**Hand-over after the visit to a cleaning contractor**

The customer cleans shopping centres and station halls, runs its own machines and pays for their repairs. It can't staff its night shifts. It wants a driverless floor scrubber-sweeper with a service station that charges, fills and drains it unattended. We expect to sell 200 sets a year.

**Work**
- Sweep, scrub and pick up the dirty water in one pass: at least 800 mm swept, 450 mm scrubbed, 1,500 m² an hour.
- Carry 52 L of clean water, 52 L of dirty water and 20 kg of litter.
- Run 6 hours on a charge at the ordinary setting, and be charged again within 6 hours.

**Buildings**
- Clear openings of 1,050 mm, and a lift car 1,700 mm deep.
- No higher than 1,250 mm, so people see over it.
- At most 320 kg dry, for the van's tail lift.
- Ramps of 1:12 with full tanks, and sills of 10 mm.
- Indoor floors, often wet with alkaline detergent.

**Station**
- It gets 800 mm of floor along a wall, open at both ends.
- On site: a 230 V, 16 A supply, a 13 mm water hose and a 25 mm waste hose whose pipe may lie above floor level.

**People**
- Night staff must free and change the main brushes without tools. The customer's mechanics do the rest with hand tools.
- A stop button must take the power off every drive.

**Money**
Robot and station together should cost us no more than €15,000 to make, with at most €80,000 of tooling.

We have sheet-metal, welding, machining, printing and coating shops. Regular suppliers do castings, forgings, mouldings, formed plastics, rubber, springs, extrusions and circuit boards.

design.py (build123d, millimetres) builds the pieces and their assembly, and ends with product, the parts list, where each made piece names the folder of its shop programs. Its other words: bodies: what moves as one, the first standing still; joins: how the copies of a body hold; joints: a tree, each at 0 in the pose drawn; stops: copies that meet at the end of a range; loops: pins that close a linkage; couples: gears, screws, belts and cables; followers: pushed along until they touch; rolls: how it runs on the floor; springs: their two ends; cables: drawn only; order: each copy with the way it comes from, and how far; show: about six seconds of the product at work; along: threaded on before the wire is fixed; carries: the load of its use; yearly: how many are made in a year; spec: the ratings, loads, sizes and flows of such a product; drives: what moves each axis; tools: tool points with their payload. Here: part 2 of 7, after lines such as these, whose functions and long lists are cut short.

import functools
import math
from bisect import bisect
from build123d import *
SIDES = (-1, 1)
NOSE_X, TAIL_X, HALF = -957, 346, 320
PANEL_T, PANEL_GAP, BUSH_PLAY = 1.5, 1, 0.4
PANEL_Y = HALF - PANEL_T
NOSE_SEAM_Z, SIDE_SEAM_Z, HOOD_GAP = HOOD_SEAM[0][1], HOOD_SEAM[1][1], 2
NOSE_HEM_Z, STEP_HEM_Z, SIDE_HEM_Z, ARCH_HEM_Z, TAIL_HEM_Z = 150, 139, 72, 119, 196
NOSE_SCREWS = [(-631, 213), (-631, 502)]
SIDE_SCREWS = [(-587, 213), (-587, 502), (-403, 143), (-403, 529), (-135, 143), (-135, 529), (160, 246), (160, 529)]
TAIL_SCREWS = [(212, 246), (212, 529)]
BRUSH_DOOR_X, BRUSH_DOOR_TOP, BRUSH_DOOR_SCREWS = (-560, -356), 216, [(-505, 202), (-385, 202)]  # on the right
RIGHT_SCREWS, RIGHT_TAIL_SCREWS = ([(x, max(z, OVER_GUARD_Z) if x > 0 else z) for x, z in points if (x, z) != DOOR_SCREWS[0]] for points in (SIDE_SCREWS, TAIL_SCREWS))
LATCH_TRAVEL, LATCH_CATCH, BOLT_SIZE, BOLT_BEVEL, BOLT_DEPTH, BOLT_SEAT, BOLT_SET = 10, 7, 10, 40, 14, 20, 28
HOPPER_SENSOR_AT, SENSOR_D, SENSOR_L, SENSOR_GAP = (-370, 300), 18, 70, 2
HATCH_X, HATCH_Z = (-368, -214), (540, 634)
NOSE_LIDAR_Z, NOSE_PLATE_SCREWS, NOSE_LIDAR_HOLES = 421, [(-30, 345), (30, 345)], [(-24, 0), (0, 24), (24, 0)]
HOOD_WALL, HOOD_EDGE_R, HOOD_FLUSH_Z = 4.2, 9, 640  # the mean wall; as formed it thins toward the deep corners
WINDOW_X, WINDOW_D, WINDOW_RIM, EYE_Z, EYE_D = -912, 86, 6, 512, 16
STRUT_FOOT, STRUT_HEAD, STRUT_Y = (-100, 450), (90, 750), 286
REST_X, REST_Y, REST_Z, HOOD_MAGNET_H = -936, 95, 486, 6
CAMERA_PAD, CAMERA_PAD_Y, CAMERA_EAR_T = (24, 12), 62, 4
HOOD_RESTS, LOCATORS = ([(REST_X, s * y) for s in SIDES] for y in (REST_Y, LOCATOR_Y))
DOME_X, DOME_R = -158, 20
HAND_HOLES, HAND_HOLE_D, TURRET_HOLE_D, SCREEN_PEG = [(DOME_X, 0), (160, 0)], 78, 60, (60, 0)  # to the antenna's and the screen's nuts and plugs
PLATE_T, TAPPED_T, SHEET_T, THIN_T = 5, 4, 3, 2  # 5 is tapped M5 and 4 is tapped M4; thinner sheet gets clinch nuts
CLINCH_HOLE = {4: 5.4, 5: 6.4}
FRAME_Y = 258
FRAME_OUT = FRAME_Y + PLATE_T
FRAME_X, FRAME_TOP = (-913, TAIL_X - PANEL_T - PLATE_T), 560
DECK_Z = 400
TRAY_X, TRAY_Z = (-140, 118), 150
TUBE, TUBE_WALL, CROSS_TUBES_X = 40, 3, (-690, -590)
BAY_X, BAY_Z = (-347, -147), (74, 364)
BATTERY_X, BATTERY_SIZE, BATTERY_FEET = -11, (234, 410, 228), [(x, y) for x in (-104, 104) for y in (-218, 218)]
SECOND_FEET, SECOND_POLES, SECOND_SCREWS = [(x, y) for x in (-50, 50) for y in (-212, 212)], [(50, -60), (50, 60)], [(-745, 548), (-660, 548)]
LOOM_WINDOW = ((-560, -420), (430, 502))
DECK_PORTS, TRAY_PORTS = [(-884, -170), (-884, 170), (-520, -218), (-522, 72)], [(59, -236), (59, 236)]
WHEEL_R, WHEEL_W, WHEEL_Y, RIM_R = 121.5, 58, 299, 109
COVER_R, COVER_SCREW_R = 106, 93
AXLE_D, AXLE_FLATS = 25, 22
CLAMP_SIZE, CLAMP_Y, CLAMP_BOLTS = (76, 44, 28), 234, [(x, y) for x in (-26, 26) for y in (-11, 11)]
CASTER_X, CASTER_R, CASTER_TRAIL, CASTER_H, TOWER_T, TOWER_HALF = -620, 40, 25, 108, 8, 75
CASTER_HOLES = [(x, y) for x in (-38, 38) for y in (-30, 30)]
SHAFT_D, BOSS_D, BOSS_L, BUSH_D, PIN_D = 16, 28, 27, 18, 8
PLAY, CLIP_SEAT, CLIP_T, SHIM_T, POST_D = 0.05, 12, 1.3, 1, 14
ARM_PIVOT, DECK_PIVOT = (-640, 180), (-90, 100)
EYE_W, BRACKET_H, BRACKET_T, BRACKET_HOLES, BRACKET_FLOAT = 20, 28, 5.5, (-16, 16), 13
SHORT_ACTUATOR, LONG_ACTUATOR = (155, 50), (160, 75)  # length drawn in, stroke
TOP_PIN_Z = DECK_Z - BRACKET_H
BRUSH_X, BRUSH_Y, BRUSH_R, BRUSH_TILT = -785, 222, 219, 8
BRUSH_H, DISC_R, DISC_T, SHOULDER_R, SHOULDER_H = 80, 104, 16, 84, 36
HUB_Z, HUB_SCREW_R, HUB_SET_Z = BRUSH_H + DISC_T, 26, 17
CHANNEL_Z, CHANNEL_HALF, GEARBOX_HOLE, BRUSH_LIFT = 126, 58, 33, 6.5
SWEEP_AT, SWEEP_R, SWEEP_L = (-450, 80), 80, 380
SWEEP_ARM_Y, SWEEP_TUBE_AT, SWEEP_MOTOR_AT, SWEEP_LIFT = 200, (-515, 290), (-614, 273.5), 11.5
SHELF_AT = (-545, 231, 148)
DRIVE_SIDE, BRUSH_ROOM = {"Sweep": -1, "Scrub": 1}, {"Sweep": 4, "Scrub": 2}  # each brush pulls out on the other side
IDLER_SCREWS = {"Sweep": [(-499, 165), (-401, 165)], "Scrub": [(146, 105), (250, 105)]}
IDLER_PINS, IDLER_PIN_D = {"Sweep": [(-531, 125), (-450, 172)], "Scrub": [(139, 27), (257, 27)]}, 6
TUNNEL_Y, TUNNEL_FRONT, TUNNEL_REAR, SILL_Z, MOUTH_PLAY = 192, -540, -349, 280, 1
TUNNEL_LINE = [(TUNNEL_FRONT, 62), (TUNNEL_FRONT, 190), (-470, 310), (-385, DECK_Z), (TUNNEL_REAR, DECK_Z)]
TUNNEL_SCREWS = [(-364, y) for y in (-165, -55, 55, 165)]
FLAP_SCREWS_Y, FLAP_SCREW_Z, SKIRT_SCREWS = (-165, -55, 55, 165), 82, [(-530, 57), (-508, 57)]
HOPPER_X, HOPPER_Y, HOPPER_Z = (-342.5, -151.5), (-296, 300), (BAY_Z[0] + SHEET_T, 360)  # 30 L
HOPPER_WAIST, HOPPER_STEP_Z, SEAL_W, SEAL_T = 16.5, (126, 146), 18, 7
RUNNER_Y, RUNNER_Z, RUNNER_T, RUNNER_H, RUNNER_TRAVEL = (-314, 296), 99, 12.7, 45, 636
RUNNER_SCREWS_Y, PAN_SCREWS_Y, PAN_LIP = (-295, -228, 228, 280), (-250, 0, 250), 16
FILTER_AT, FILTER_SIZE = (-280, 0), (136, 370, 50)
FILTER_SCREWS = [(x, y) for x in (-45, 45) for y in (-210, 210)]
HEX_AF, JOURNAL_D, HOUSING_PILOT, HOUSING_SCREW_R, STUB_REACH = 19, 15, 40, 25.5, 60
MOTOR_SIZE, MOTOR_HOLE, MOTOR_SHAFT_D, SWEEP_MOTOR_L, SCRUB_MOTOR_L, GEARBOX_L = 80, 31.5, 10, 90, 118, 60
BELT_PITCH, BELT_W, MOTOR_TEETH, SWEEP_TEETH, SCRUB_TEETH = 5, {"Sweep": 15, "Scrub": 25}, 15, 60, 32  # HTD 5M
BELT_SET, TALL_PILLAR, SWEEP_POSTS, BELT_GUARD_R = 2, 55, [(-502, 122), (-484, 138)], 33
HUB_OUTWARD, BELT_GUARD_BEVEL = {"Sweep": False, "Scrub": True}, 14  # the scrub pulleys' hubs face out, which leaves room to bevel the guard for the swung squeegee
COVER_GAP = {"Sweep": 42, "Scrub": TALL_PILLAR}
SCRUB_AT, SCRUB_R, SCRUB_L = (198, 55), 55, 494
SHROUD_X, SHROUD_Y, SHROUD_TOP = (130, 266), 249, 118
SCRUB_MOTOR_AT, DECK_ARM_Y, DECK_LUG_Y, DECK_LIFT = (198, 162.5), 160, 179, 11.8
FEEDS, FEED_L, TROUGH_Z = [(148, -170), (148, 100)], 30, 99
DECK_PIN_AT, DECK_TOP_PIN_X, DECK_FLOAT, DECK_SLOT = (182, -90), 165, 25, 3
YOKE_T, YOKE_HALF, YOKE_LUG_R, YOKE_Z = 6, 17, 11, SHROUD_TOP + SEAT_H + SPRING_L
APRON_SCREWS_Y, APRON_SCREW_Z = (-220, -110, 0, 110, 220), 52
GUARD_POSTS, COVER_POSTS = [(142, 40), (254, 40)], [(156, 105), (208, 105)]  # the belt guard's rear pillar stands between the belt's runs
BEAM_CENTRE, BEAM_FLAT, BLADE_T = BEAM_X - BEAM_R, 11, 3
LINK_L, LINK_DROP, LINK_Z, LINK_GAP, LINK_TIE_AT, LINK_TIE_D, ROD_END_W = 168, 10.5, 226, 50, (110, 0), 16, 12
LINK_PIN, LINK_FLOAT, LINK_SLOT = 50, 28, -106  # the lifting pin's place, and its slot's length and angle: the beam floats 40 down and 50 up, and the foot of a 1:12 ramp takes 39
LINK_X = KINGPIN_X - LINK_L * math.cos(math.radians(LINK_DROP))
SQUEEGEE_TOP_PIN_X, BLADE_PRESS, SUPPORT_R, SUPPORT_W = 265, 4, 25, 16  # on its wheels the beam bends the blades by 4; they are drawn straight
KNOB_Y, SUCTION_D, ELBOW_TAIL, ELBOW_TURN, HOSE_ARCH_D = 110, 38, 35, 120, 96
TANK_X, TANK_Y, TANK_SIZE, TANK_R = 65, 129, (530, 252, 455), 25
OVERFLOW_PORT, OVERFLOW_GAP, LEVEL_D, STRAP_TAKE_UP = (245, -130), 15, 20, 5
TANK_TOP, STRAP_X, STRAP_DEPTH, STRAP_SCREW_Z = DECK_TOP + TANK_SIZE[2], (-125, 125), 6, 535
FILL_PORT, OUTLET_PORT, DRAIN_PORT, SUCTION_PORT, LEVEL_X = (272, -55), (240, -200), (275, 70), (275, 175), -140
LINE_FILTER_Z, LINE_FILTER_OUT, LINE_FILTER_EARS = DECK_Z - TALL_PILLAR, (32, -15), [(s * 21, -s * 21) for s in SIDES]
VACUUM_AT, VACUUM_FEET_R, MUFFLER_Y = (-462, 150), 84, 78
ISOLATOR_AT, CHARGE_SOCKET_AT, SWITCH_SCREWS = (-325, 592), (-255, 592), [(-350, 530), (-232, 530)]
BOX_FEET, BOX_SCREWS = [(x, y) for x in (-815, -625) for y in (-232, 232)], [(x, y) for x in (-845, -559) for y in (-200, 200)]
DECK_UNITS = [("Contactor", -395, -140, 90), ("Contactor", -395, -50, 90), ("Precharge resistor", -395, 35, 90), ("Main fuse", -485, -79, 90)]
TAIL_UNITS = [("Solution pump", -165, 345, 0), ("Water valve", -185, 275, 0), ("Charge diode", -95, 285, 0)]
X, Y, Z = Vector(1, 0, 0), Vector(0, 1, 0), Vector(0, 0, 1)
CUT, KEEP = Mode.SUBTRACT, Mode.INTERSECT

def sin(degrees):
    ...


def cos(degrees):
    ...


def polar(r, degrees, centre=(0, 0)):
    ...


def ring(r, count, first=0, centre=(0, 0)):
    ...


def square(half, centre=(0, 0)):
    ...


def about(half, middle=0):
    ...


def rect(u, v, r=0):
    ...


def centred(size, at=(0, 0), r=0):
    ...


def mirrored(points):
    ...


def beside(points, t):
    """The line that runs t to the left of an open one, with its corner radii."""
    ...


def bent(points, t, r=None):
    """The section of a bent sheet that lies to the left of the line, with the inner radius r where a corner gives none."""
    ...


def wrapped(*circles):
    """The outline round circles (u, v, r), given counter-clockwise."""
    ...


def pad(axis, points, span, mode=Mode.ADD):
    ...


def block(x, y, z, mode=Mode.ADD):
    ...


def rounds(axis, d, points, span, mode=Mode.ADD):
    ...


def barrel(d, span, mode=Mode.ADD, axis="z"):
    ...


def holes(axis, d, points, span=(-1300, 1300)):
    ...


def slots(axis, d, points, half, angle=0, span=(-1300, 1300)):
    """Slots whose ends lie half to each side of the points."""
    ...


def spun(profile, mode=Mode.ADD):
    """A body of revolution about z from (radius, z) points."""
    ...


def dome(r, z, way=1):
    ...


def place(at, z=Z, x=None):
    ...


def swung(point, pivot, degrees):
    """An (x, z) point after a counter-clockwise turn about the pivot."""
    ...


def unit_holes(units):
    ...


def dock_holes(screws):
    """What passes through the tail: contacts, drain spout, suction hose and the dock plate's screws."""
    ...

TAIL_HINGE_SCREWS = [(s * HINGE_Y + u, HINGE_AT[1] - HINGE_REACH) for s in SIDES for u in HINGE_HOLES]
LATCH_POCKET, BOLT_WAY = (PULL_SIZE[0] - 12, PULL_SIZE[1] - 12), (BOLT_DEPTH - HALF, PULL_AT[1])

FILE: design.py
def make_nose_lidar():
    with BuildPart() as lidar:
        pad("z", centred((65, 65), r=6), (0, 34))
        barrel(56, (34, 42))
        dome(27.5, 42)
        holes("z", 4, NOSE_LIDAR_HOLES, (0, 8))
    return lidar.part


def make_side_camera():
    with BuildPart() as camera:
        pad("z", centred((136, 29), r=14.5), (0, 27))
        fillet(camera.edges().group_by(Axis.Z)[-1], 4)
        pad("z", centred((122, 17), r=8.5), (26, 27), CUT)
        holes("z", 9, [(u, 0) for u in (-47, -20, 20, 47)], (25, 27))
        rounds("x", 16, [(0, 13)], (-80, -60))  # the plug's boot
        holes("z", 4, [(s * 45, 0) for s in SIDES], (0, 9))
    return camera.part


CAMERA_PADS, CAMERA_PAD_TOP = [(s * CAMERA_PAD_Y, 0) for s in SIDES], -HOOD_WALL - 0.2
CAMERA_EAR_TOP = CAMERA_PAD_TOP - CAMERA_PAD[1]


def make_depth_camera():  # its bevelled rim stands proud of the hood
    r = WINDOW_D / 2
    with BuildPart() as camera:
        spun([(0, -2), (r - WINDOW_RIM, -2), (r - 2, 2), (r - 0.3, 2, 0.8), (r - 0.3, -5.5), (r + 5, -5.5), (r + 5, -40, 4), (0, -40)])
        pad("z", centred((2 * CAMERA_PAD_Y + 18, 22), r=6), (CAMERA_EAR_TOP - CAMERA_EAR_T, CAMERA_EAR_TOP))
        holes("z", 4.5, CAMERA_PADS)
    return camera.part


def make_camera_pad():
    with BuildPart() as boss:
        barrel(CAMERA_PAD[0], (-CAMERA_PAD[1], 0))
        holes("z", 4, [(0, 0)])
    return boss.part


def make_front_camera():
    with BuildPart() as camera:
        spun([(0, -1), (5, -1), (6, 1), (EYE_D / 2 + 2, 1), (EYE_D / 2 + 2, 0), (EYE_D / 2, 0), (EYE_D / 2, -12), (EYE_D / 2 - 1, -12), (EYE_D / 2 - 1, -26), (0, -26)])
    return camera.part


def make_antenna_dome():
    with BuildPart() as antenna:
        dome(DOME_R, 0)
        barrel(16, (-14, 0))
    return antenna.part


def make_touch_screen():
    with BuildPart() as screen:
        pad("z", centred((186, 132), r=8), (0, 6))
        pad("z", centred((162, 108), r=2), (5.5, 6), CUT)
        barrel(22, (-12, 0))
        rounds("z", 6, [SCREEN_PEG], (-6, 0))
    return screen.part


def push_button(d, height):
    """A panel switch for a hole of 22."""
    with BuildPart() as button:
        spun([(0, -40), (10.9, -40), (10.9, -10), (11, -10), (11, 0), (14.5, 0), (14.5, height / 3), (9, height / 3), (9, height / 2), (d / 2, height / 2), (d / 2, height, height / 3), (0, height)])
    return button.part


def make_release_switch():
    with BuildPart() as switch:
        add(push_button(24, 9))
        pad("z", centred((2, 8)), (3, 9), CUT)
    return switch.part


# ================================================================ chassis

BRUSH_PLACES = [place((BRUSH_X, y, BRUSH_R * sin(BRUSH_TILT)), (-sin(BRUSH_TILT), 0, cos(BRUSH_TILT)), Y) for y in (-BRUSH_Y, 0, BRUSH_Y)]


def on_brush(v, h):
    """The (x, z) of a point v ahead of the side brushes' axes and h above their rims."""
    p = (BRUSH_PLACES[1] * Pos(0, v, h)).position
    return p.X, p.Z


def link_point(along, z=LINK_Z, angle=-LINK_DROP):
    return polar(along, angle, (LINK_X, z))


# Each lift: its top pin, its lower pin, its y, the lower pin once lifted, and the actuator
BRUSH_PIN, SWEEP_PIN, DECK_PIN = on_brush(0, CHANNEL_Z + PLATE_T + BRACKET_H), (SHELF_AT[0], SHELF_AT[2] + BRACKET_H), (DECK_PIN_AT[0], SHROUD_TOP + DECK_FLOAT + DECK_SLOT + YOKE_LUG_R)
LIFTS = {"side brush": ((round(BRUSH_PIN[0]), TOP_PIN_Z), BRUSH_PIN, 0, swung(BRUSH_PIN, ARM_PIVOT, -BRUSH_LIFT), SHORT_ACTUATOR),
         "sweep": ((SWEEP_PIN[0], TOP_PIN_Z), SWEEP_PIN, SHELF_AT[1], swung(SWEEP_PIN, ARM_PIVOT, SWEEP_LIFT), SHORT_ACTUATOR),
         "squeegee": ((SQUEEGEE_TOP_PIN_X, TOP_PIN_Z), link_point(LINK_PIN), 0, link_point(LINK_PIN, angle=LINK_DROP), SHORT_ACTUATOR),
         "deck": ((DECK_TOP_PIN_X, TOP_PIN_Z), DECK_PIN, DECK_PIN_AT[1], swung(DECK_PIN, DECK_PIVOT, DECK_LIFT), LONG_ACTUATOR)}
VACUUM_FEET = ring(VACUUM_FEET_R, 3, 30, VACUUM_AT)
STRAP_SCREWS = [(TANK_X + x, STRAP_SCREW_Z + dz) for x in STRAP_X for dz in (-12, 12)]
LINE_FILTER_HOLES = [(OUTLET_PORT[0] + u, OUTLET_PORT[1] + v) for u, v in LINE_FILTER_EARS]
TANK_PORTS = [(OUTLET_PORT, 13), (DRAIN_PORT, 28), (SUCTION_PORT, SUCTION_D), (OVERFLOW_PORT, 28)]  # each with the size of its hose
POSTS = {-1: NOSE_SCREWS + SIDE_SCREWS + TAIL_SCREWS, 1: NOSE_SCREWS + RIGHT_SCREWS + BRUSH_DOOR_SCREWS + RIGHT_TAIL_SCREWS}


def side_plate(side):
    """The posts stand in holes of the plate, flush inside. On the right an arch lets the sweep brush and its idler plate out."""
    front, rear = FRAME_X
    hem = [(-432, 152, 10), (-416, 130, 10), (-385, 128, 10), (-368, BAY_Z[0])] if side < 0 else [(-523, 152, 8), (-521, 186, 12), (-381, 186, 12), (-364, 120, 30), (-364, BAY_Z[0])]
    with BuildPart() as plate:
        pad("y", [(front, 345), (-690, 345, 20), (-675, 152, 20), *hem, (BAY_X[0], BAY_Z[0]), (BAY_X[0], BAY_Z[1], 3), (BAY_X[1], BAY_Z[1], 3),
                  (BAY_X[1], BAY_Z[0]), (-126, BAY_Z[0]), (-120, TRAY_Z, 5), (TRAY_X[1] + 4, TRAY_Z), (TRAY_X[1] + 10, 232, 5), (rear, 232), (rear, FRAME_TOP), (-780, FRAME_TOP, 30), (-840, 450, 30), (front, 450, 10)], (0, PLATE_T))
        for x, z in [((-660, -510), (235, 345)), ((-80, 80), (240, 370)), ((170, 300), (285, 370)), LOOM_WINDOW]:
            pad("y", rect(x, z, 20), about(10), CUT)
        holes("y", SHAFT_D + 0.2, [ARM_PIVOT])
        holes("y", POST_D + 0.2, POSTS[side] + [STRUT_FOOT])
        holes("y", 5, STRAP_SCREWS + SECOND_SCREWS + SWITCH_SCREWS * (side < 0))
        if side > 0:
            holes("y", 20, LIFTS["sweep"][:2])
        else:
            holes("y", SENSOR_D + BUSH_PLAY, [HOPPER_SENSOR_AT])
    return plate.part


def make_left_side_plate():
    return side_plate(-1)


def make_right_side_plate():
    return side_plate(1)


def make_main_deck():
    with BuildPart() as deck:
        block(FRAME_X, about(FRAME_Y), (0, PLATE_T))
        pad("z", rect((TRAY_X[0] + 7, TRAY_X[1] - 7), about(238), 8), about(10), CUT)
        pad("z", centred((CLAMP_SIZE[0], 2 * FRAME_Y - 8), r=5), about(10), CUT)
        pad("z", centred((FILTER_SIZE[0] - 26, FILTER_SIZE[1] - 26), FILTER_AT, 10), about(10), CUT)
        holes("z", 32, DECK_PORTS)
        for at, d in TANK_PORTS:
            holes("z", d + 22, [at])
        holes("z", 4.5, TUNNEL_SCREWS)
        holes("z", 48, [(VACUUM_AT[0], VACUUM_AT[1] + MUFFLER_Y)])
        holes("z", 5, BOX_FEET + VACUUM_FEET + LINE_FILTER_HOLES + [(FILTER_AT[0] + x, y) for x, y in FILTER_SCREWS] + [(top[0] + u, y) for top, _, y, *_ in LIFTS.values() for u in BRACKET_HOLES])
        holes("z", 4, unit_holes(DECK_UNITS))
    return deck.part


def make_battery_tray():
    with BuildPart() as tray:
        pad("y", bent([(TRAY_X[0], DECK_Z), (TRAY_X[0], TRAY_Z), (TRAY_X[1], TRAY_Z)], PLATE_T), about(FRAME_Y))
        holes("z", 9, [(x, s * CLAMP_Y + y) for s in SIDES for x, y in CLAMP_BOLTS])
        holes("z", 6.6, [(BATTERY_X + x, y) for x, y in BATTERY_FEET])
        holes("z", 12, [(BATTERY_X, 0)])
        holes("z", 32, TRAY_PORTS)
    return tray.part


def make_tray_wall():
    with BuildPart() as wall:
        block((-PLATE_T, 0), about(FRAME_Y), (TRAY_Z + PLATE_T, DECK_Z))
    return wall.part


def make_tail_plate():
    with BuildPart() as plate:
        pad("x", rect(about(FRAME_Y), (TAIL_HEM_Z + 2, SIDE_SEAM_Z - 5), 5), (0, PLATE_T))
        pad("x", rect(about(215), (435, 640), 25), about(10), CUT)
        dock_holes(5)
        holes("x", 5, TAIL_HINGE_SCREWS)
        holes("x", 4, unit_holes(TAIL_UNITS))
    return plate.part


def make_nose_bracket():
    skin, web = NOSE_X + PANEL_T + SHEET_T, FRAME_X[0]
    with BuildPart() as bracket:
        pad("y", bent([(skin, 328), (skin, 368), (web, 368), (web, REST_Z - HOOD_MAGNET_H), (REST_X - 13, REST_Z - HOOD_MAGNET_H)], SHEET_T), about(REST_Y + 22))
        holes("x", CLINCH_HOLE[5], NOSE_PLATE_SCREWS)
        holes("z", CLINCH_HOLE[4], HOOD_RESTS + LOCATORS, about(10, REST_Z))
        holes("x", 4.5, [(u, NOSE_LIDAR_Z + v) for u, v in NOSE_LIDAR_HOLES])
        holes("x", 16, [(0, NOSE_LIDAR_Z)])
    return bracket.part


def make_cross_tube():
    with BuildPart() as tube:
        pad("y", centred((TUBE, TUBE), r=2 * TUBE_WALL), about(FRAME_Y))
        pad("y", centred((TUBE - 2 * TUBE_WALL,) * 2, r=TUBE_WALL), about(FRAME_Y), CUT)
    return tube.part


def make_tower_wall():
    front, rear, top = CROSS_TUBES_X[0] - TUBE / 2, CROSS_TUBES_X[1] + TUBE / 2, DECK_Z - TUBE
    with BuildPart() as wall:
        pad("y", [(CASTER_X - 50, CASTER_H + TOWER_T), (rear, CASTER_H + TOWER_T), (rear, top), (front, top), (front, top - 40, 20)], (0, TOWER_T))
        holes("y", SHAFT_D + 1, [ARM_PIVOT])
        holes("y", 60, [(CASTER_X - 10, 290)])
    return wall.part


def make_caster_seat():
    with BuildPart() as seat:
        pad("z", centred((104, 2 * TOWER_HALF + 10), r=4), (0, TOWER_T))
        holes("z", 8, CASTER_HOLES)
    return seat.part


def make_hopper_rail():
    with BuildPart() as rail:
        pad("x", rect(RUNNER_Y, about(RUNNER_Z - BAY_Z[0], RUNNER_Z), 3), (0, SHEET_T))
        holes("x", 4.5, [(y, RUNNER_Z) for y in RUNNER_SCREWS_Y])
    return rail.part


def make_deck_lug():
    x, z = DECK_PIVOT
    with BuildPart() as lug:
        pad("y", [(-34, TRAY_Z - z), (-17, -20, 15), (17, -20, 15), (34, TRAY_Z - z)], about(PLATE_T / 2))
        holes("y", SHAFT_D + 0.2, [(0, 0)])
    return lug.part


def make_link_lug():
    with BuildPart() as lug:
        pad("y", [(TRAY_X[1] - LINK_X, -20), (14, -14, 10), (14, LINK_GAP + 14, 10), (TRAY_X[1] - LINK_X, LINK_GAP + 20)], about(PLATE_T / 2))
        holes("y", PIN_D + 0.2, [(0, 0), (0, LINK_GAP)])
    return lug.part


def post(length, thread, depth):
    with BuildPart() as bar:
        barrel(POST_D, (0, length))
        holes("z", thread, [(0, 0)], (length - depth, length))
    return bar.part


def make_panel_post():
    return post(PANEL_Y - FRAME_Y, 5, 14)


def make_strut_post():
    length = STRUT_Y - 10 - FRAME_Y
    return post(length, 6, length)


def make_switch_plate():
    with BuildPart() as plate:
        pad("y", rect((HATCH_X[0] + 4, HATCH_X[1] - 4), (SWITCH_SCREWS[0][1] - 14, HATCH_Z[1] - 6), 6), (-SHEET_T, 0))
        holes("y", 5.5, SWITCH_SCREWS)
        holes("y", 36 + BUSH_PLAY, [ISOLATOR_AT, CHARGE_SOCKET_AT])
    return plate.part


def edge_trim(window, r, wall):
    grown = lambda more: rect(*[(a - more, b + more) for a, b in window], r + more)
    with BuildPart() as trim:
        pad("y", grown(0), (0, wall))
        for span in ((-1.5, 0), (wall, wall + 1.5)):
            pad("y", grown(2), span)
        pad("y", grown(-2), about(10), CUT)
    return trim.part


def grommet(hole, wall):
    r, lip = hole / 2, hole / 16
    barb = min(1, hole / 20)
    with BuildPart() as rubber:
        spun([(r - 1 - lip, -2), (r + barb, -2), (r + barb, 0), (r, 0), (r, wall), (r + 1 + lip, wall), (r + 1 + lip, wall + 2), (r - 1 - lip, wall + 2)])
    return rubber.part


# ================================================================ wheels and caster

def make_hub_stator():
    inner = WHEEL_Y - CLAMP_Y + CLAMP_SIZE[1] / 2 + 4
    with BuildPart() as stator:
        spun([(0, -inner), (AXLE_D / 2 - 1, -inner), (AXLE_D / 2, 1 - inner), (AXLE_D / 2, -20), (85, -20), (85, 18), (0, 18)])
        for s in SIDES:
            block(about(20), (s * AXLE_FLATS / 2, s * 20), (-inner, -WHEEL_W / 2 - 6), CUT)
    return stator.part


def make_hub_rotor():
    with BuildPart() as rotor:
        spun([(AXLE_D / 2 + 0.05, -27), (RIM_R, -27), (RIM_R, 27), (0, 27), (0, 18.5), (86, 18.5), (86, -20.5), (AXLE_D / 2 + 0.05, -20.5)])
        holes("z", 4, ring(COVER_SCREW_R, 8, 6), (17, 27))
    return rotor.part


def make_tyre():
    with BuildPart() as tyre:
        spun([(RIM_R + 0.03, -WHEEL_W / 2), (WHEEL_R, -WHEEL_W / 2, 11), (WHEEL_R, WHEEL_W / 2, 11), (RIM_R + 0.03, WHEEL_W / 2)])
    return tyre.part


def make_hub_cover():
    with BuildPart() as cover:
        spun([(0, 0), (COVER_R, 0), (COVER_R, 2.5, 1), (87, 2.5), (84, 5.5, 3), (0, 5.5)])
        holes("z", 4.5, ring(COVER_SCREW_R, 8, 6))
    return cover.part


CLAMP_GAP = TRAY_Z - CLAMP_SIZE[2] - WHEEL_R
CLAMP_GROOVE = (AXLE_D + 0.2, AXLE_FLATS / 2 - CLAMP_GAP)


def make_axle_clamp():
    with BuildPart() as clamp:
        pad("z", centred(CLAMP_SIZE), (-CLAMP_SIZE[2], 0))
        block(about(CLAMP_GROOVE[0] / 2), about(CLAMP_SIZE[1]), (-CLAMP_GROOVE[1], 0), CUT)
        holes("z", 9, CLAMP_BOLTS)
    return clamp.part


def make_caster_plate():
    with BuildPart() as plate:
        pad("z", centred((98, 80), r=8), (CASTER_H - 4, CASTER_H))
        barrel(62, (CASTER_H - 12, CASTER_H - 4))
        barrel(30, (CASTER_H - 16, CASTER_H - 12))
        barrel(40, (CASTER_H - 19, CASTER_H - 16))
        holes("z", 9, CASTER_HOLES)
    return plate.part


def make_caster_fork():
    with BuildPart() as fork:
        barrel(66, (CASTER_H - 22, CASTER_H - 12.1))
        for s in SIDES:
            pad("y", [(-22, CASTER_H - 20), (CASTER_TRAIL - 10, CASTER_R - 12, 6), (CASTER_TRAIL + 14, CASTER_R - 12, 8), (CASTER_TRAIL, CASTER_H - 20)], (s * 19.2, s * 23))
        barrel(30.1, (CASTER_H - 16, CASTER_H), CUT)
        barrel(41, (CASTER_H - 19.2, CASTER_H - 15.9), CUT)
        rounds("y", 10, [(CASTER_TRAIL, CASTER_R)], about(26))
    return fork.part


def make_caster_wheel():
    with BuildPart() as wheel:
        spun([(5.05, -19), (CASTER_R, -19, 7), (CASTER_R, 19, 7), (5.05, 19)])
    return wheel.part


# ================================================================ pivots and actuators

def pivot_boss(spare=0):
    """The bores of an arm's two bosses are reamed in line after welding."""
    with BuildPart() as boss:
        spun([(BUSH_D / 2 + 0.5, 0), (BOSS_D / 2 - 0.5, 0), (BOSS_D / 2, 0.5), (BOSS_D / 2, BOSS_L - 0.5), (BOSS_D / 2 - 0.5, BOSS_L), (BUSH_D / 2 + 0.5, BOSS_L),
              (BUSH_D / 2 - spare, BOSS_L - 0.5 - spare), (BUSH_D / 2 - spare, 0.5 + spare)])
    return boss.part


def make_pivot_boss():
    return pivot_boss()


def make_flanged_bush():
    with BuildPart() as bush:
        spun([(SHAFT_D / 2 + PLAY, 1), (BUSH_D / 2, 1), (BUSH_D / 2, BOSS_L), (12, BOSS_L), (12, BOSS_L + 1), (SHAFT_D / 2 + PLAY, BOSS_L + 1)])
    return bush.part


def shaft_grooves(half):
    return [(CLIP_SEAT, *sorted((s * (half + SHIM_T + 0.3), s * (half + SHIM_T + 0.35 + CLIP_T)))) for s in SIDES]


def pivot_shaft(half):
    with BuildPart() as shaft:
        barrel(SHAFT_D, about(half + SHIM_T + 6))
        chamfer(shaft.edges().filter_by(GeomType.CIRCLE), 1)
        for d, low, high in shaft_grooves(half):
            spun(rect((d / 2, SHAFT_D), (low, high)), CUT)
    return shaft.part


def make_arm_shaft():
    return pivot_shaft(FRAME_OUT)


def make_deck_shaft():
    return pivot_shaft(DECK_LUG_Y + PLATE_T)


def clevis_pin(grip):
    r, groove = (PIN_D - PLAY) / 2, -grip - 0.2
    with BuildPart() as pin:
        spun([(0, 2.5), (5.5, 2.5), (6, 2), (6, 0), (r, 0), (r, groove), (3, groove), (3, groove - 0.75), (r, groove - 0.75), (r, groove - 2.5), (r - 0.6, groove - 3.1), (0, groove - 3.1)])
    return pin.part


def spacer(d, bore, length):
    with BuildPart() as tube:
        barrel(d, (0, length))
        barrel(bore, (0, length), CUT)
    return tube.part


def actuator_bracket(play):
    """With play, the pin lies in a slot: the actuator only lifts, and the brush rides on the floor by its weight."""
    with BuildPart() as bracket:
        pad("z", centred((44, EYE_W + 7), r=3), (0, BRACKET_T))
        for s in SIDES:
            pad("y", [(-10, 4), (10, 4), (10, BRACKET_H + 10, 10), (-10, BRACKET_H + 10, 10)], (s * (EYE_W / 2 + 0.5), s * (EYE_W / 2 + 3.5)))
        if play:
            slots("y", PIN_D + 0.2, [(0, BRACKET_H - play / 2)], play / 2, 90)
        else:
            holes("y", PIN_D + 0.05, [(0, BRACKET_H)])
        holes("z", 5.5, [(u, 0) for u in BRACKET_HOLES])
    return bracket.part


def actuator_case(size):
    """From the rear eye along z; the motor lies beside the tube, toward +x."""
    short, stroke = size
    with BuildPart() as case:
        pad("y", [(-9, -9, 9), (9, -9, 9), (9, 15), (-9, 15)], about(EYE_W / 2))
        pad("z", rect((-18, 55), about(19), 17), (15, 45))
        barrel(30, (45, short - 22))
        rounds("z", 36, [(36, 0)], (45, 112))
        barrel(20.1, (45, short), CUT)
        barrel(24, (42, 48 + stroke), CUT)
        holes("y", PIN_D + 0.05, [(0, 0)])
    return case.part


def actuator_rod(size):
    with BuildPart() as rod:
        barrel(20, (-9, size[0] - 42))
        barrel(23.8, (size[0] - 48, size[0] - 42))
        holes("y", PIN_D + 0.05, [(0, 0)])
    return rod.part


# ================================================================ side brushes

def make_brush_channel():
    with BuildPart() as channel:
        pad("x", bent([(-CHANNEL_HALF, 40), (-CHANNEL_HALF, 0), (CHANNEL_HALF, 0), (CHANNEL_HALF, 40)], PLATE_T), about(BRUSH_Y + 44))
        holes("z", 34.2, [(s * BRUSH_Y, 0) for s in SIDES])
        holes("z", 6.6, [p for s in SIDES for p in square(GEARBOX_HOLE, (s * BRUSH_Y, 0))])
        holes("z", 5, [(0, v) for v in BRACKET_HOLES])
    return channel.part


def make_brush_arm():
    x, z = ARM_PIVOT
    with BuildPart() as arm:
        pad("y", [on_brush(-CHANNEL_HALF, CHANNEL_Z + 9), (x + 21, z - 21, 18), (x + 21, z + 21, 18), on_brush(-CHANNEL_HALF, CHANNEL_Z + 40)], about(PLATE_T / 2))
        holes("y", BOSS_D + 0.2, [ARM_PIVOT])
    return arm.part


def make_gearmotor_case():
    with BuildPart() as case:
        pad("z", centred((MOTOR_SIZE, MOTOR_SIZE), r=5), (0, 58))
        spun([(0, 58), (38, 58), (38, 116, 4), (0, 116)])
        barrel(34, (-3, 0))
        barrel(JOURNAL_D + 0.1, (-3, 20), CUT)
        barrel(40.2, (19.9, 30.1), CUT)
        holes("z", 6, square(GEARBOX_HOLE), (0, 12))
    return case.part


def make_gearmotor_shaft():
    tip = HUB_Z + 2 - CHANNEL_Z - PLATE_T
    with BuildPart() as shaft:
        spun([(0, tip), (JOURNAL_D / 2 - 0.5, tip), (JOURNAL_D / 2, tip + 0.5), (JOURNAL_D / 2, 20), (20, 20), (20, 30), (0, 30)])
        block((6.5, 10), about(10), (tip, tip + 22), CUT)
    return shaft.part


def make_brush_hub():
    with BuildPart() as hub:
        spun([(JOURNAL_D / 2 + 0.5, 0), (34, 0), (34.5, 0.5), (34.5, 9.5), (34, 10), (16, 10), (16, 24.5), (15.5, 25), (JOURNAL_D / 2 + 0.5, 25), (JOURNAL_D / 2, 24.5), (JOURNAL_D / 2, 0.5)])
        holes("z", 6, ring(HUB_SCREW_R, 3, 60))
        holes("x", 6, [(0, HUB_SET_Z)], (0, 20))
    return hub.part


def make_brush_disc():
    top = BRUSH_H + SHOULDER_H
    with BuildPart() as disc:
        spun([(12, BRUSH_H + 10), (40, BRUSH_H + 10), (44, BRUSH_H), (DISC_R + 3, BRUSH_H), (SHOULDER_R, top, 14), (66, top, 3), (56, HUB_Z), (12, HUB_Z)])
        holes("z", 6.6, ring(HUB_SCREW_R, 3, 60))
    return disc.part


def make_bristle_cone():
    with BuildPart() as cone:
        spun([(BRUSH_R, 0), (DISC_R, BRUSH_H), (DISC_R - 18, BRUSH_H), (BRUSH_R - 22, 0)])
    return cone.part


# ================================================================ rollers and their belt drives

def roller_brush(r, length, plate_y, rows=12):
    """Its core has a hexagon socket in each end, and slides onto the stubs by hand."""
    floor = plate_y + PLATE_T - STUB_REACH - 0.3
    with BuildPart() as roller:
        barrel(2 * r, about(length / 2))
        for k in range(rows):
            angle = 360 * (k + 0.5) / rows
            pad("z", [polar(0.45 * r, angle), polar(1.1 * r, angle - 5), polar(1.1 * r, angle + 5)], about(length), CUT)
        for s in SIDES:
            pad("z", ring((HEX_AF + 0.2) / 2 / cos(30), 6), (s * floor, s * length), CUT)
    return roller.part


BEARING_W, BEARING_FACE, HOUSING_H, PULLEY_GAP = 13, 8.2, 11, PLATE_T + 12

DRIVE_REACH, KEY_L, KEY_IN = {kind: PULLEY_GAP + 13 + width for kind, width in BELT_W.items()}, 22, 13
KEY_AT = {kind: reach - KEY_IN if HUB_OUTWARD[kind] else PULLEY_GAP + KEY_IN for kind, reach in DRIVE_REACH.items()}  # each key lies under its pulley's set screw
DRIVE_STUB, IDLER_STUB = {kind: (STUB_REACH, reach - PLATE_T) for kind, reach in DRIVE_REACH.items()}, (STUB_REACH + PLATE_T, BEARING_FACE + 1)  # hexagon and journal, from the plate's outer face
PARALLEL_KEYS = {JOURNAL_D: (5, 2), MOTOR_SHAFT_D: (3, 1.2)}  # DIN 6885: width, and height over the shaft


def roller_stub(reach, end, spare=0):
    """A hexagon with a tapered tip for the brush, and a journal that is pressed into its bearing."""
    shoulder, r = BEARING_FACE - BEARING_W, (JOURNAL_D + spare) / 2
    with BuildPart() as stub:
        pad("z", ring(HEX_AF / 2 / cos(30), 6), (-reach, shoulder))
        spun([(7, -reach), (12, -reach), (12, 8 - reach)], CUT)
        spun([(0, shoulder), (r, shoulder), (r, end - 0.8), (r - 0.8, end), (0, end)])
    return stub.part


def key_outline(d):
    width = PARALLEL_KEYS[d][0]
    return wrapped(*[(0, s * (KEY_L - width) / 2, width / 2) for s in SIDES])


def keyed_stub(kind):
    width, rise = PARALLEL_KEYS[JOURNAL_D]
    with BuildPart() as stub:
        add(roller_stub(*DRIVE_STUB[kind]))
        pad("x", [(u, v + KEY_AT[kind] - PLATE_T, r) for u, v, r in key_outline(JOURNAL_D)], (JOURNAL_D / 2 + rise - width, JOURNAL_D), CUT)
    return stub.part


def make_drive_stub():
    return keyed_stub("Sweep")


def make_scrub_stub():
    return keyed_stub("Scrub")


def make_idler_stub():
    return roller_stub(*IDLER_STUB)


def make_pulley_key():
    width, rise = PARALLEL_KEYS[JOURNAL_D]
    with BuildPart() as key:
        pad("x", key_outline(JOURNAL_D), (JOURNAL_D / 2 + rise - width, JOURNAL_D / 2 + rise))
    return key.part


def make_bearing_housing():  # seat for a 3002 bearing, 32 N7
    pilot = HOUSING_PILOT / 2
    with BuildPart() as housing:
        spun([(16.5, -PLATE_T), (pilot - 0.5, -PLATE_T), (pilot, 0.5 - PLATE_T), (pilot, 0), (31.5, 0), (32, 0.5), (32, 4.5), (31.5, 5), (pilot, 5), (pilot, HOUSING_H - 0.5), (pilot - 0.5, HOUSING_H), (14, HOUSING_H),
              (14, BEARING_FACE), (15.99, BEARING_FACE), (15.99, 0.5 - PLATE_T)])
        holes("z", 5.5, ring(HOUSING_SCREW_R, 3, 90))
    return housing.part


def make_bearing_inner():
    return spacer(20.4, JOURNAL_D, BEARING_W)


def make_bearing_outer():
    with BuildPart() as race:
        spun([(10.25, 0.3), (14, 0.3), (14, 0), (16, 0), (16, BEARING_W), (14, BEARING_W), (14, BEARING_W - 0.3), (10.25, BEARING_W - 0.3)])
    return race.part


def motor_case(length, shaft, gearbox=0):
    with BuildPart() as case:
        pad("z", centred((MOTOR_SIZE, MOTOR_SIZE), r=6), (-length, 0))
        for angle in range(0, 360, 90):
            pad("z", [swung(p, (0, 0), angle) for p in rect((38, 42), about(22))], (16 - length, -14 - gearbox), CUT)
        barrel(50, (0, 3))
        barrel(shaft + 0.1, (-20, 3), CUT)
        barrel(41, (19.9 - length, -19.9), CUT)
        holes("z", 5, square(MOTOR_HOLE), (-10, 0))
    return case.part


def motor_rotor(length, shaft, kind):
    with BuildPart() as rotor:
        barrel(shaft, (-20, DRIVE_REACH[kind]))
        barrel(40, (20 - length, -20))
        pad("x", [(u, v + KEY_AT[kind], r) for u, v, r in key_outline(shaft)], (0, shaft / 2 + PARALLEL_KEYS[shaft][1]))
    return rotor.part


def pitch_r(teeth):
    return teeth * BELT_PITCH / math.tau


def pulley(teeth, bore, wide):
    """Hub at z = 0, then the flanged rim with HTD 5M grooves."""
    r = pitch_r(teeth) - 0.6
    with BuildPart() as wheel:
        spun([(bore / 2, 0), (bore / 2 + 7, 0), (bore / 2 + 7, 10), (r + 3, 10), (r + 3, 11), (r, 11), (r, 12 + wide), (r + 3, 12 + wide), (r + 3, 13 + wide), (bore / 2, 13 + wide)])
        holes("z", 3.1, ring(r - 0.6, teeth), (11, 12 + wide))
        width, rise = PARALLEL_KEYS[bore]
        block((0, bore / 2 + rise + 0.2), about(width / 2), (0, 13 + wide), CUT)  # keyway to DIN 6885, JS9
        holes("x", 5, [(0, 5)], (0, 20))
    return wheel.part


def belt(roller_at, teeth, motor_at, motor_teeth, wide):  # the belt's teeth are left off
    with BuildPart() as loop:
        for more, mode in ((1.4, Mode.ADD), (-0.6, CUT)):
            pad("y", wrapped((*roller_at, pitch_r(teeth) + more), (*motor_at, pitch_r(motor_teeth) + more)), (0, wide), mode)
    return loop.part


def bearing_holes(at):
    holes("y", HOUSING_PILOT + 0.1, [at])
    holes("y", 5, ring(HOUSING_SCREW_R, 3, 90, at))


def motor_slots(at, roller_at):
    """The motor slides away from its roller to tension the belt."""
    angle = math.degrees(math.atan2(at[1] - roller_at[1], at[0] - roller_at[0]))
    slots("y", 50.4, [at], BELT_SET, angle)
    slots("y", 5.5, square(MOTOR_HOLE, at), BELT_SET, angle)


def brush_opening(kind, at, r):
    """The way out for a brush, with the holes for its idler plate's pins and thumb screws."""
    holes("y", 2 * (r + BRUSH_ROOM[kind]), [at])
    holes("y", 5, IDLER_SCREWS[kind])
    holes("y", IDLER_PIN_D, IDLER_PINS[kind])


def idler_plate(kind, at, shape, tapped):
    """It carries the idle bearing, sits on two pins and comes off by hand."""
    first, second = IDLER_PINS[kind]
    with BuildPart() as plate:
        pad("y", shape, (0, PLATE_T))
        bearing_holes(at)
        holes("y", 6, IDLER_SCREWS[kind])
        holes("y", IDLER_PIN_D + 0.3, [first])
        slots("y", IDLER_PIN_D + 0.3, [second], 1, math.degrees(math.atan2(second[1] - first[1], second[0] - first[0])))
        holes("y", *tapped)
    return plate.part


def make_sweep_idler_plate():
    return idler_plate("Sweep", SWEEP_AT, [(TUNNEL_FRONT, 42, 6), (-374, 42, 10), (-370, 120, 20), (-388, 180, 12), (-514, 180, 12), (-514, 138, 4), (TUNNEL_FRONT, 135, 6)], (4, SKIRT_SCREWS))


def make_idler_pin():
    r = IDLER_PIN_D / 2
    with BuildPart() as pin:  # the grooved half's ridges are drawn as 0.06 of oversize
        spun([(0, -PLATE_T), (r - 0.4, -PLATE_T), (r + 0.03, 1 - PLATE_T), (r + 0.03, 0), (r, 0), (r, PLATE_T + 1), (r - 0.6, PLATE_T + 2), (0, PLATE_T + 2)])
    return pin.part


def belt_cover(circles, posts, kind):
    """A cap over a belt, whose rim leaves no room for a finger."""
    side, gap = DRIVE_SIDE[kind], COVER_GAP[kind]
    with BuildPart() as cover:
        pad("y", wrapped(*circles), (side * (10.5 - gap), side * SHEET_T))
        fillet(cover.edges().group_by(Axis.Y)[-(side > 0)], SHEET_T)
        pad("y", wrapped(*[(u, v, r - SHEET_T) for u, v, r in circles]), (-side * gap, 0), CUT)
        holes("y", 5.5, posts)
    return cover.part


def make_sweep_guard():
    with BuildPart() as guard:
        add(belt_cover([(*SWEEP_AT, 56), (*SWEEP_MOTOR_AT, 22)], SWEEP_POSTS, "Sweep"))
        block(FRAME_X, about(COVER_GAP["Sweep"]), (148, DECK_Z), CUT)
    return guard.part


def sweep_arm_holes():
    holes("y", BOSS_D + 0.2, [ARM_PIVOT])
    holes("y", 60, [(-545, 200)])
    holes("y", 10, [SWEEP_TUBE_AT])


def make_left_sweep_arm():
    with BuildPart() as arm:
        pad("y", wrapped((*ARM_PIVOT, 22), (*SWEEP_AT, 35), (*SWEEP_TUBE_AT, 22), (*SWEEP_MOTOR_AT, 56)), (0, PLATE_T))
        sweep_arm_holes()
        bearing_holes(SWEEP_AT)
        motor_slots(SWEEP_MOTOR_AT, SWEEP_AT)
        holes("y", 5, SWEEP_POSTS)
    return arm.part


def make_right_sweep_arm():
    with BuildPart() as arm:
        pad("y", wrapped((*ARM_PIVOT, 22), (*IDLER_PINS["Sweep"][0], 14), (*IDLER_SCREWS["Sweep"][1], 22), (*SWEEP_TUBE_AT, 22)), (0, PLATE_T))
        sweep_arm_holes()
        brush_opening("Sweep", SWEEP_AT, SWEEP_R)
    return arm.part


def make_sweep_tube():
    return spacer(25, 21, 2 * SWEEP_ARM_Y)


def make_actuator_shelf():
    inner = SWEEP_ARM_Y + PLATE_T - SHELF_AT[1]
    with BuildPart() as shelf:
        pad("z", [(-26, inner), (26, inner), (26, 16, 4), (-26, 16, 4)], (-PLATE_T, 0))
        holes("z", 5, [(u, 0) for u in BRACKET_HOLES])
    return shelf.part


# ================================================================ tunnel, hopper and dust filter

def make_tunnel_wall():
    with BuildPart() as wall:
        pad("y", bent(TUNNEL_LINE[::-1], TAPPED_T), about(TUNNEL_Y))
        holes("z", 4, TUNNEL_SCREWS)
        holes("x", 4, [(y, FLAP_SCREW_Z) for y in FLAP_SCREWS_Y])
    return wall.part


SILL_X = TUNNEL_REAR - TAPPED_T
CHEEK_TOP = [(SILL_X, DECK_Z), *TUNNEL_LINE[-2:0:-1]]


def make_tunnel_cheek():
    x, z = SWEEP_AT
    top = swung(SWEEP_AT, ARM_PIVOT, SWEEP_LIFT)
    with BuildPart() as cheek:
        pad("y", [*CHEEK_TOP, (TUNNEL_FRONT, 48, 4), (x - 24, 48, 4), (top[0] - 13, top[1] + 17, 14), (top[0] + 19, top[1] + 17, 14), (x + 14, SIDE_HEM_Z), (SILL_X, SIDE_HEM_Z)], about(TAPPED_T / 2))
        holes("y", 4, SKIRT_SCREWS)
    return cheek.part


def make_open_cheek():  # the sweep brush passes through it, and the idler plate covers it
    with BuildPart() as cheek:
        pad("y", [*CHEEK_TOP, (TUNNEL_FRONT, 112), (SWEEP_AT[0], 112), (SWEEP_AT[0], SIDE_HEM_Z), (SILL_X, SIDE_HEM_Z)], about(TAPPED_T / 2))
        holes("y", 2 * (SWEEP_R + BRUSH_ROOM["Sweep"]), [SWEEP_AT])
    return cheek.part


def mouth_frame(top):
    """The U round the tunnel's mouth; the wall's flange lies between its arms."""
    inner, out, low = TUNNEL_Y + MOUTH_PLAY, TUNNEL_Y + SEAL_W, SILL_Z - SEAL_W
    return [(-out, low, 4), (out, low, 4), (out, top), (inner, top), (inner, SILL_Z, 4), (-inner, SILL_Z, 4), (-inner, top), (-out, top)]


def make_tunnel_sill():
    with BuildPart() as sill:
        block((-TAPPED_T, 0), about(TUNNEL_Y + TAPPED_T), (SIDE_HEM_Z, SILL_Z - 1))
        pad("x", mouth_frame(DECK_Z), (-TAPPED_T, 0))
        holes("x", 4, [(y, FLAP_SCREW_Z) for y in FLAP_SCREWS_Y])
    return sill.part


def make_mouth_seal():  # it wipes on the hopper's front
    with BuildPart() as felt:
        pad("x", mouth_frame(HOPPER_Z[1] - 0.5), (0, SEAL_T))
    return felt.part


def flap(line, half, screws_y, screw_z):
    with BuildPart() as rubber:
        pad("y", bent(line, BLADE_T, 2 * BLADE_T), about(half))
        holes("x", 4.5, [(y, screw_z) for y in screws_y])
    return rubber.part


def make_front_flap():
    return flap([(0, 14), (0, FLAP_SCREW_Z + 10)], TUNNEL_Y, FLAP_SCREWS_Y, FLAP_SCREW_Z)


def make_rear_flap():
    return flap([(-36, 5), (0, 64), (0, FLAP_SCREW_Z + 9)], TUNNEL_Y - 1, FLAP_SCREWS_Y, FLAP_SCREW_Z)


def clamp_strip(half, screws_y):
    with BuildPart() as strip:
        pad("x", centred((2 * half, 17), r=3), (-THIN_T, 0))
        holes("x", 4.5, [(y, 0) for y in screws_y])
    return strip.part


def make_flap_strip():
    return clamp_strip(TUNNEL_Y - 8, FLAP_SCREWS_Y)


def make_side_skirt():
    with BuildPart() as skirt:
        pad("y", [(-640, 2), (-476, 2), (-476, 58, 5), (-490, 68, 5), (-545, 68, 5), (-550, 36, 10), (-640, 16, 3)], about(BLADE_T / 2))
        holes("y", 4.5, SKIRT_SCREWS)
    return skirt.part


def hopper_section(side):
    """The front or back wall, which steps in between the runners."""
    x, (low, high) = HOPPER_X[side > 0], HOPPER_Z
    waist = x - side * HOPPER_WAIST
    return bent([(waist, low), (waist, HOPPER_STEP_Z[0]), (x, HOPPER_STEP_Z[1]), (x, high)][::side], PANEL_T)


def make_hopper_tray():  # the flanges at its ends are the grips to carry it by
    (near, far), (low, high) = HOPPER_Y, HOPPER_Z
    with BuildPart() as tray:
        pad("x", bent([(6 - FRAME_Y, high), (near, high), (near, low), (far, low), (far, high), (FRAME_Y - 6, high)], PANEL_T), HOPPER_X)
        pad("y", hopper_section(-1)[4:] + hopper_section(1)[4:], about(HALF), KEEP)
    return tray.part


COLLAR = bent(mirrored([(HOPPER_X[0], -TUNNEL_Y - TAPPED_T), (HOPPER_X[0], 4 - FRAME_Y), (HOPPER_X[1], 4 - FRAME_Y)]), THIN_T)
COLLAR_Z = HOPPER_Z[1] + 2


def make_hopper_collar():
    with BuildPart() as collar:
        pad("z", COLLAR, (COLLAR_Z, DECK_Z))
    return collar.part


def make_rim_seal():
    line = COLLAR[:len(COLLAR) // 2]
    with BuildPart() as seal:
        pad("z", beside(line, -1.5) + beside(line, THIN_T + 1.5)[::-1], (HOPPER_Z[1], COLLAR_Z + 8))
        pad("z", COLLAR, (COLLAR_Z, DECK_Z), CUT)
    return seal.part


def hopper_wall(side):
    with BuildPart() as wall:
        pad("y", hopper_section(side), (-PANEL_Y, HOPPER_Y[1]))
        if side < 0:
            pad("x", rect(about(TUNNEL_Y), (SILL_Z - 3, DECK_Z), 15), FRAME_X, CUT)
        else:
            pad("x", centred((BOLT_SIZE + 0.4,) * 2, BOLT_WAY), FRAME_X, CUT)
    return wall.part


def make_hopper_front():
    return hopper_wall(-1)


def make_hopper_back():
    return hopper_wall(1)


PAN_X = (BAY_X[0] + SHEET_T + RUNNER_T, BAY_X[1] - SHEET_T - RUNNER_T)


def make_hopper_pan():  # the hopper stands in it between two lips, and lifts out once it is drawn
    (front, rear), (near, far), low = PAN_X, HOPPER_Y, HOPPER_Z[0] - THIN_T
    top, out = RUNNER_Z + RUNNER_H / 2, THIN_T + 0.5
    with BuildPart() as pan:
        pad("y", bent([(front, top), (front, low), (rear, low), (rear, top)], THIN_T), (near + 8, far - 8))
        pad("x", bent([(near - out, low + PAN_LIP), (near - out, low), (far + out, low), (far + out, low + PAN_LIP)], THIN_T), (front + 14, rear - 14))
        holes("x", 4.5, [(y, RUNNER_Z) for y in PAN_SCREWS_Y])
    return pan.part


# A telescopic runner lies along z, the way out; x runs from the rail to the pan. Its balls aren't drawn
RUNNER_HALF, RUNNER_MIDDLE = (RUNNER_Y[1] - RUNNER_Y[0]) / 2, sum(RUNNER_Y) / 2
RUNNER_PEGS = [(s * 7, s * (RUNNER_HALF - 10)) for s in SIDES]


def runner_holes(screws_y):
    return [(0, RUNNER_MIDDLE - y) for y in screws_y]


def make_runner_outer():
    half = RUNNER_H / 2
    with BuildPart() as member:
        pad("z", mirrored([(0, half), (11, half), (11, 19), (9.5, 19), (9.5, 21), (3, 21)]), about(RUNNER_HALF))
        rounds("x", 4, RUNNER_PEGS[1:], (2, 4.5))
        holes("x", 4, runner_holes(RUNNER_SCREWS_Y))
    return member.part


def make_runner_middle():
    with BuildPart() as member:
        pad("z", mirrored([(3.1, 20.9), (9.4, 20.9), (9.4, 18.9), (11, 18.9), (11, 10), (9.6, 10), (9.6, 12.1), (5, 12.1)]), about(RUNNER_HALF))
        for s, (v, z) in zip(SIDES, RUNNER_PEGS):
            slots("x", 4.05, [(v, z - s * RUNNER_TRAVEL / 4)], RUNNER_TRAVEL / 4, 90, (0, 6))
    return member.part


def make_runner_inner():
    with BuildPart() as member:
        pad("z", mirrored([(5.1, 12), (9.5, 12), (9.5, 9.9), (RUNNER_T, 9.9)]), about(RUNNER_HALF))
        rounds("x", 4, RUNNER_PEGS[:1], (3.5, 6))
        holes("x", 4, runner_holes(PAN_SCREWS_Y))
    return member.part


def make_dust_filter():
    length, width, height = FILTER_SIZE
    with BuildPart() as panel:
        pad("z", centred((length, width - 2)), (0, height - 4))
        for span in ((0, 3), (height - 12, height)):
            pad("z", centred((length - 20, width - 22)), span, CUT)
    return panel.part


def filter_hood_line():
    half, top = FILTER_SIZE[1] / 2 + 2, FILTER_SIZE[2] - 4
    return [(-half - 36, 0), (-half, 0), (-half, top), (half, top), (half, 0), (half + 36, 0)]


FAN_HOLES = square(52.5)


def make_filter_hood():
    with BuildPart() as cover:
        pad("x", bent(filter_hood_line(), SHEET_T), about(FILTER_SIZE[0] / 2 + 1))
        holes("z", 5.5, FILTER_SCREWS)
        holes("z", 90, [(0, 0)])
        holes("z", CLINCH_HOLE[4], FAN_HOLES)
    return cover.part


def make_filter_end():
    with BuildPart() as end:
        pad("x", rect(about(FILTER_SIZE[1] / 2 + 5), (0.5, FILTER_SIZE[2] - 1), 5), about(THIN_T / 2))
    return end.part


def make_dust_fan():
    with BuildPart() as fan:
        pad("z", centred((120, 120), r=8), (0, 4))
        spun([(45, 0), (45, 30), (0, 30), (0, 78), (30, 78, 4), (30, 52), (62, 52, 8), (62, 4), (50, 4), (50, 0)])
        barrel(90, (0, 30), CUT)
        block((8, 46), (0, 90), (10, 46))
        block((11, 43), (0, 90), (13, 43), CUT)
        holes("z", 4.5, FAN_HOLES)
    return fan.part


# ================================================================ scrub deck

def make_scrub_shroud():
    front, rear = SHROUD_X
    with BuildPart() as shroud:
        pad("y", bent([(rear, 24), (rear, SHROUD_TOP), (front, SHROUD_TOP), (front, 38)], TAPPED_T), about(SHROUD_Y))
        holes("x", 4, [(y, APRON_SCREW_Z) for y in APRON_SCREWS_Y], about(10, front))
        holes("z", 8.2, FEEDS)
    return shroud.part


def deck_end(driven):
    front, rear = SHROUD_X
    x, z = SCRUB_MOTOR_AT
    motor_lobe = [(x + 42, SHROUD_TOP, 8), (x + 42, z + 42, 8), (x - 42, z + 42, 8), (x - 42, SHROUD_TOP, 8)]
    with BuildPart() as end:
        pad("y", [(front, 18, 5), (rear, 18, 5), (rear, SHROUD_TOP, 6), *motor_lobe * driven, (front, SHROUD_TOP, 6)], (0, PLATE_T))
        if driven:
            bearing_holes(SCRUB_AT)
            holes("y", 5, COVER_POSTS)
            motor_slots(SCRUB_MOTOR_AT, SCRUB_AT)
        else:
            brush_opening("Scrub", SCRUB_AT, SCRUB_R)
    return end.part


def make_scrub_idler_plate():
    front, rear = SHROUD_X
    return idler_plate("Scrub", SCRUB_AT, [(front, 18, 5), (rear, 18, 5), (rear, SHROUD_TOP, 6), (front, SHROUD_TOP, 16)], (5, GUARD_POSTS))


def make_left_deck_end():
    return deck_end(False)


def make_right_deck_end():
    return deck_end(True)


def make_deck_arm():
    x, z = DECK_PIVOT
    with BuildPart() as arm:
        pad("y", [(x - 21, z - 21, 18), (SHROUD_X[0], 68), (SHROUD_X[0], z), (x + 70, z + 6, 100), (x + 10, z + 21, 40), (x - 21, z + 21, 18)], about(PLATE_T / 2))
        holes("y", BOSS_D + 0.2, [DECK_PIVOT])
    return arm.part


def make_deck_apron():
    return flap([(0, 2), (0, APRON_SCREW_Z + 10)], SHROUD_Y + 19, APRON_SCREWS_Y, APRON_SCREW_Z)


def make_apron_strip():
    return clamp_strip(SHROUD_Y - 9, APRON_SCREWS_Y)


def make_deck_guard():
    with BuildPart() as guard:
        pad("y", rect(SHROUD_X, (22, 92), 5), (-THIN_T, 0))
        holes("y", 5.5, GUARD_POSTS)
    return guard.part


def make_deck_skirt():
    with BuildPart() as skirt:
        pad("y", rect(SHROUD_X, (2, 64), 5), (-BLADE_T, 0))
        holes("y", 5.5, GUARD_POSTS)
    return skirt.part


def make_belt_guard():  # its bevelled back clears the swung squeegee at every height
    circles = [(*SCRUB_AT, BELT_GUARD_R), (*SCRUB_MOTOR_AT, BELT_GUARD_R), (*COVER_POSTS[0], 9)]
    rear, reach = SCRUB_AT[0] + BELT_GUARD_R - SHEET_T, 2 * BELT_GUARD_BEVEL
    corner = lambda x: [(x - reach, BELT_GUARD_BEVEL), (x + BELT_GUARD_BEVEL, -reach), (x + BELT_GUARD_BEVEL, BELT_GUARD_BEVEL)]
    with BuildPart() as web:
        pad("y", wrapped(*circles), (-BELT_GUARD_BEVEL, 0))
        pad("z", corner(rear), (0, DECK_Z), KEEP)
    with BuildPart() as guard:
        add(belt_cover(circles, COVER_POSTS, "Scrub"))
        add(web.part)
        pad("z", corner(rear + SHEET_T / cos(45)), (0, DECK_Z), CUT)
    return guard.part


def hex_pillar(length):
    with BuildPart() as pillar:
        pad("z", ring(4.6, 6), (0, length))
        barrel(5, (-PLATE_T, 0))
        holes("z", 5, [(0, 0)], (length - 11, length))
    return pillar.part
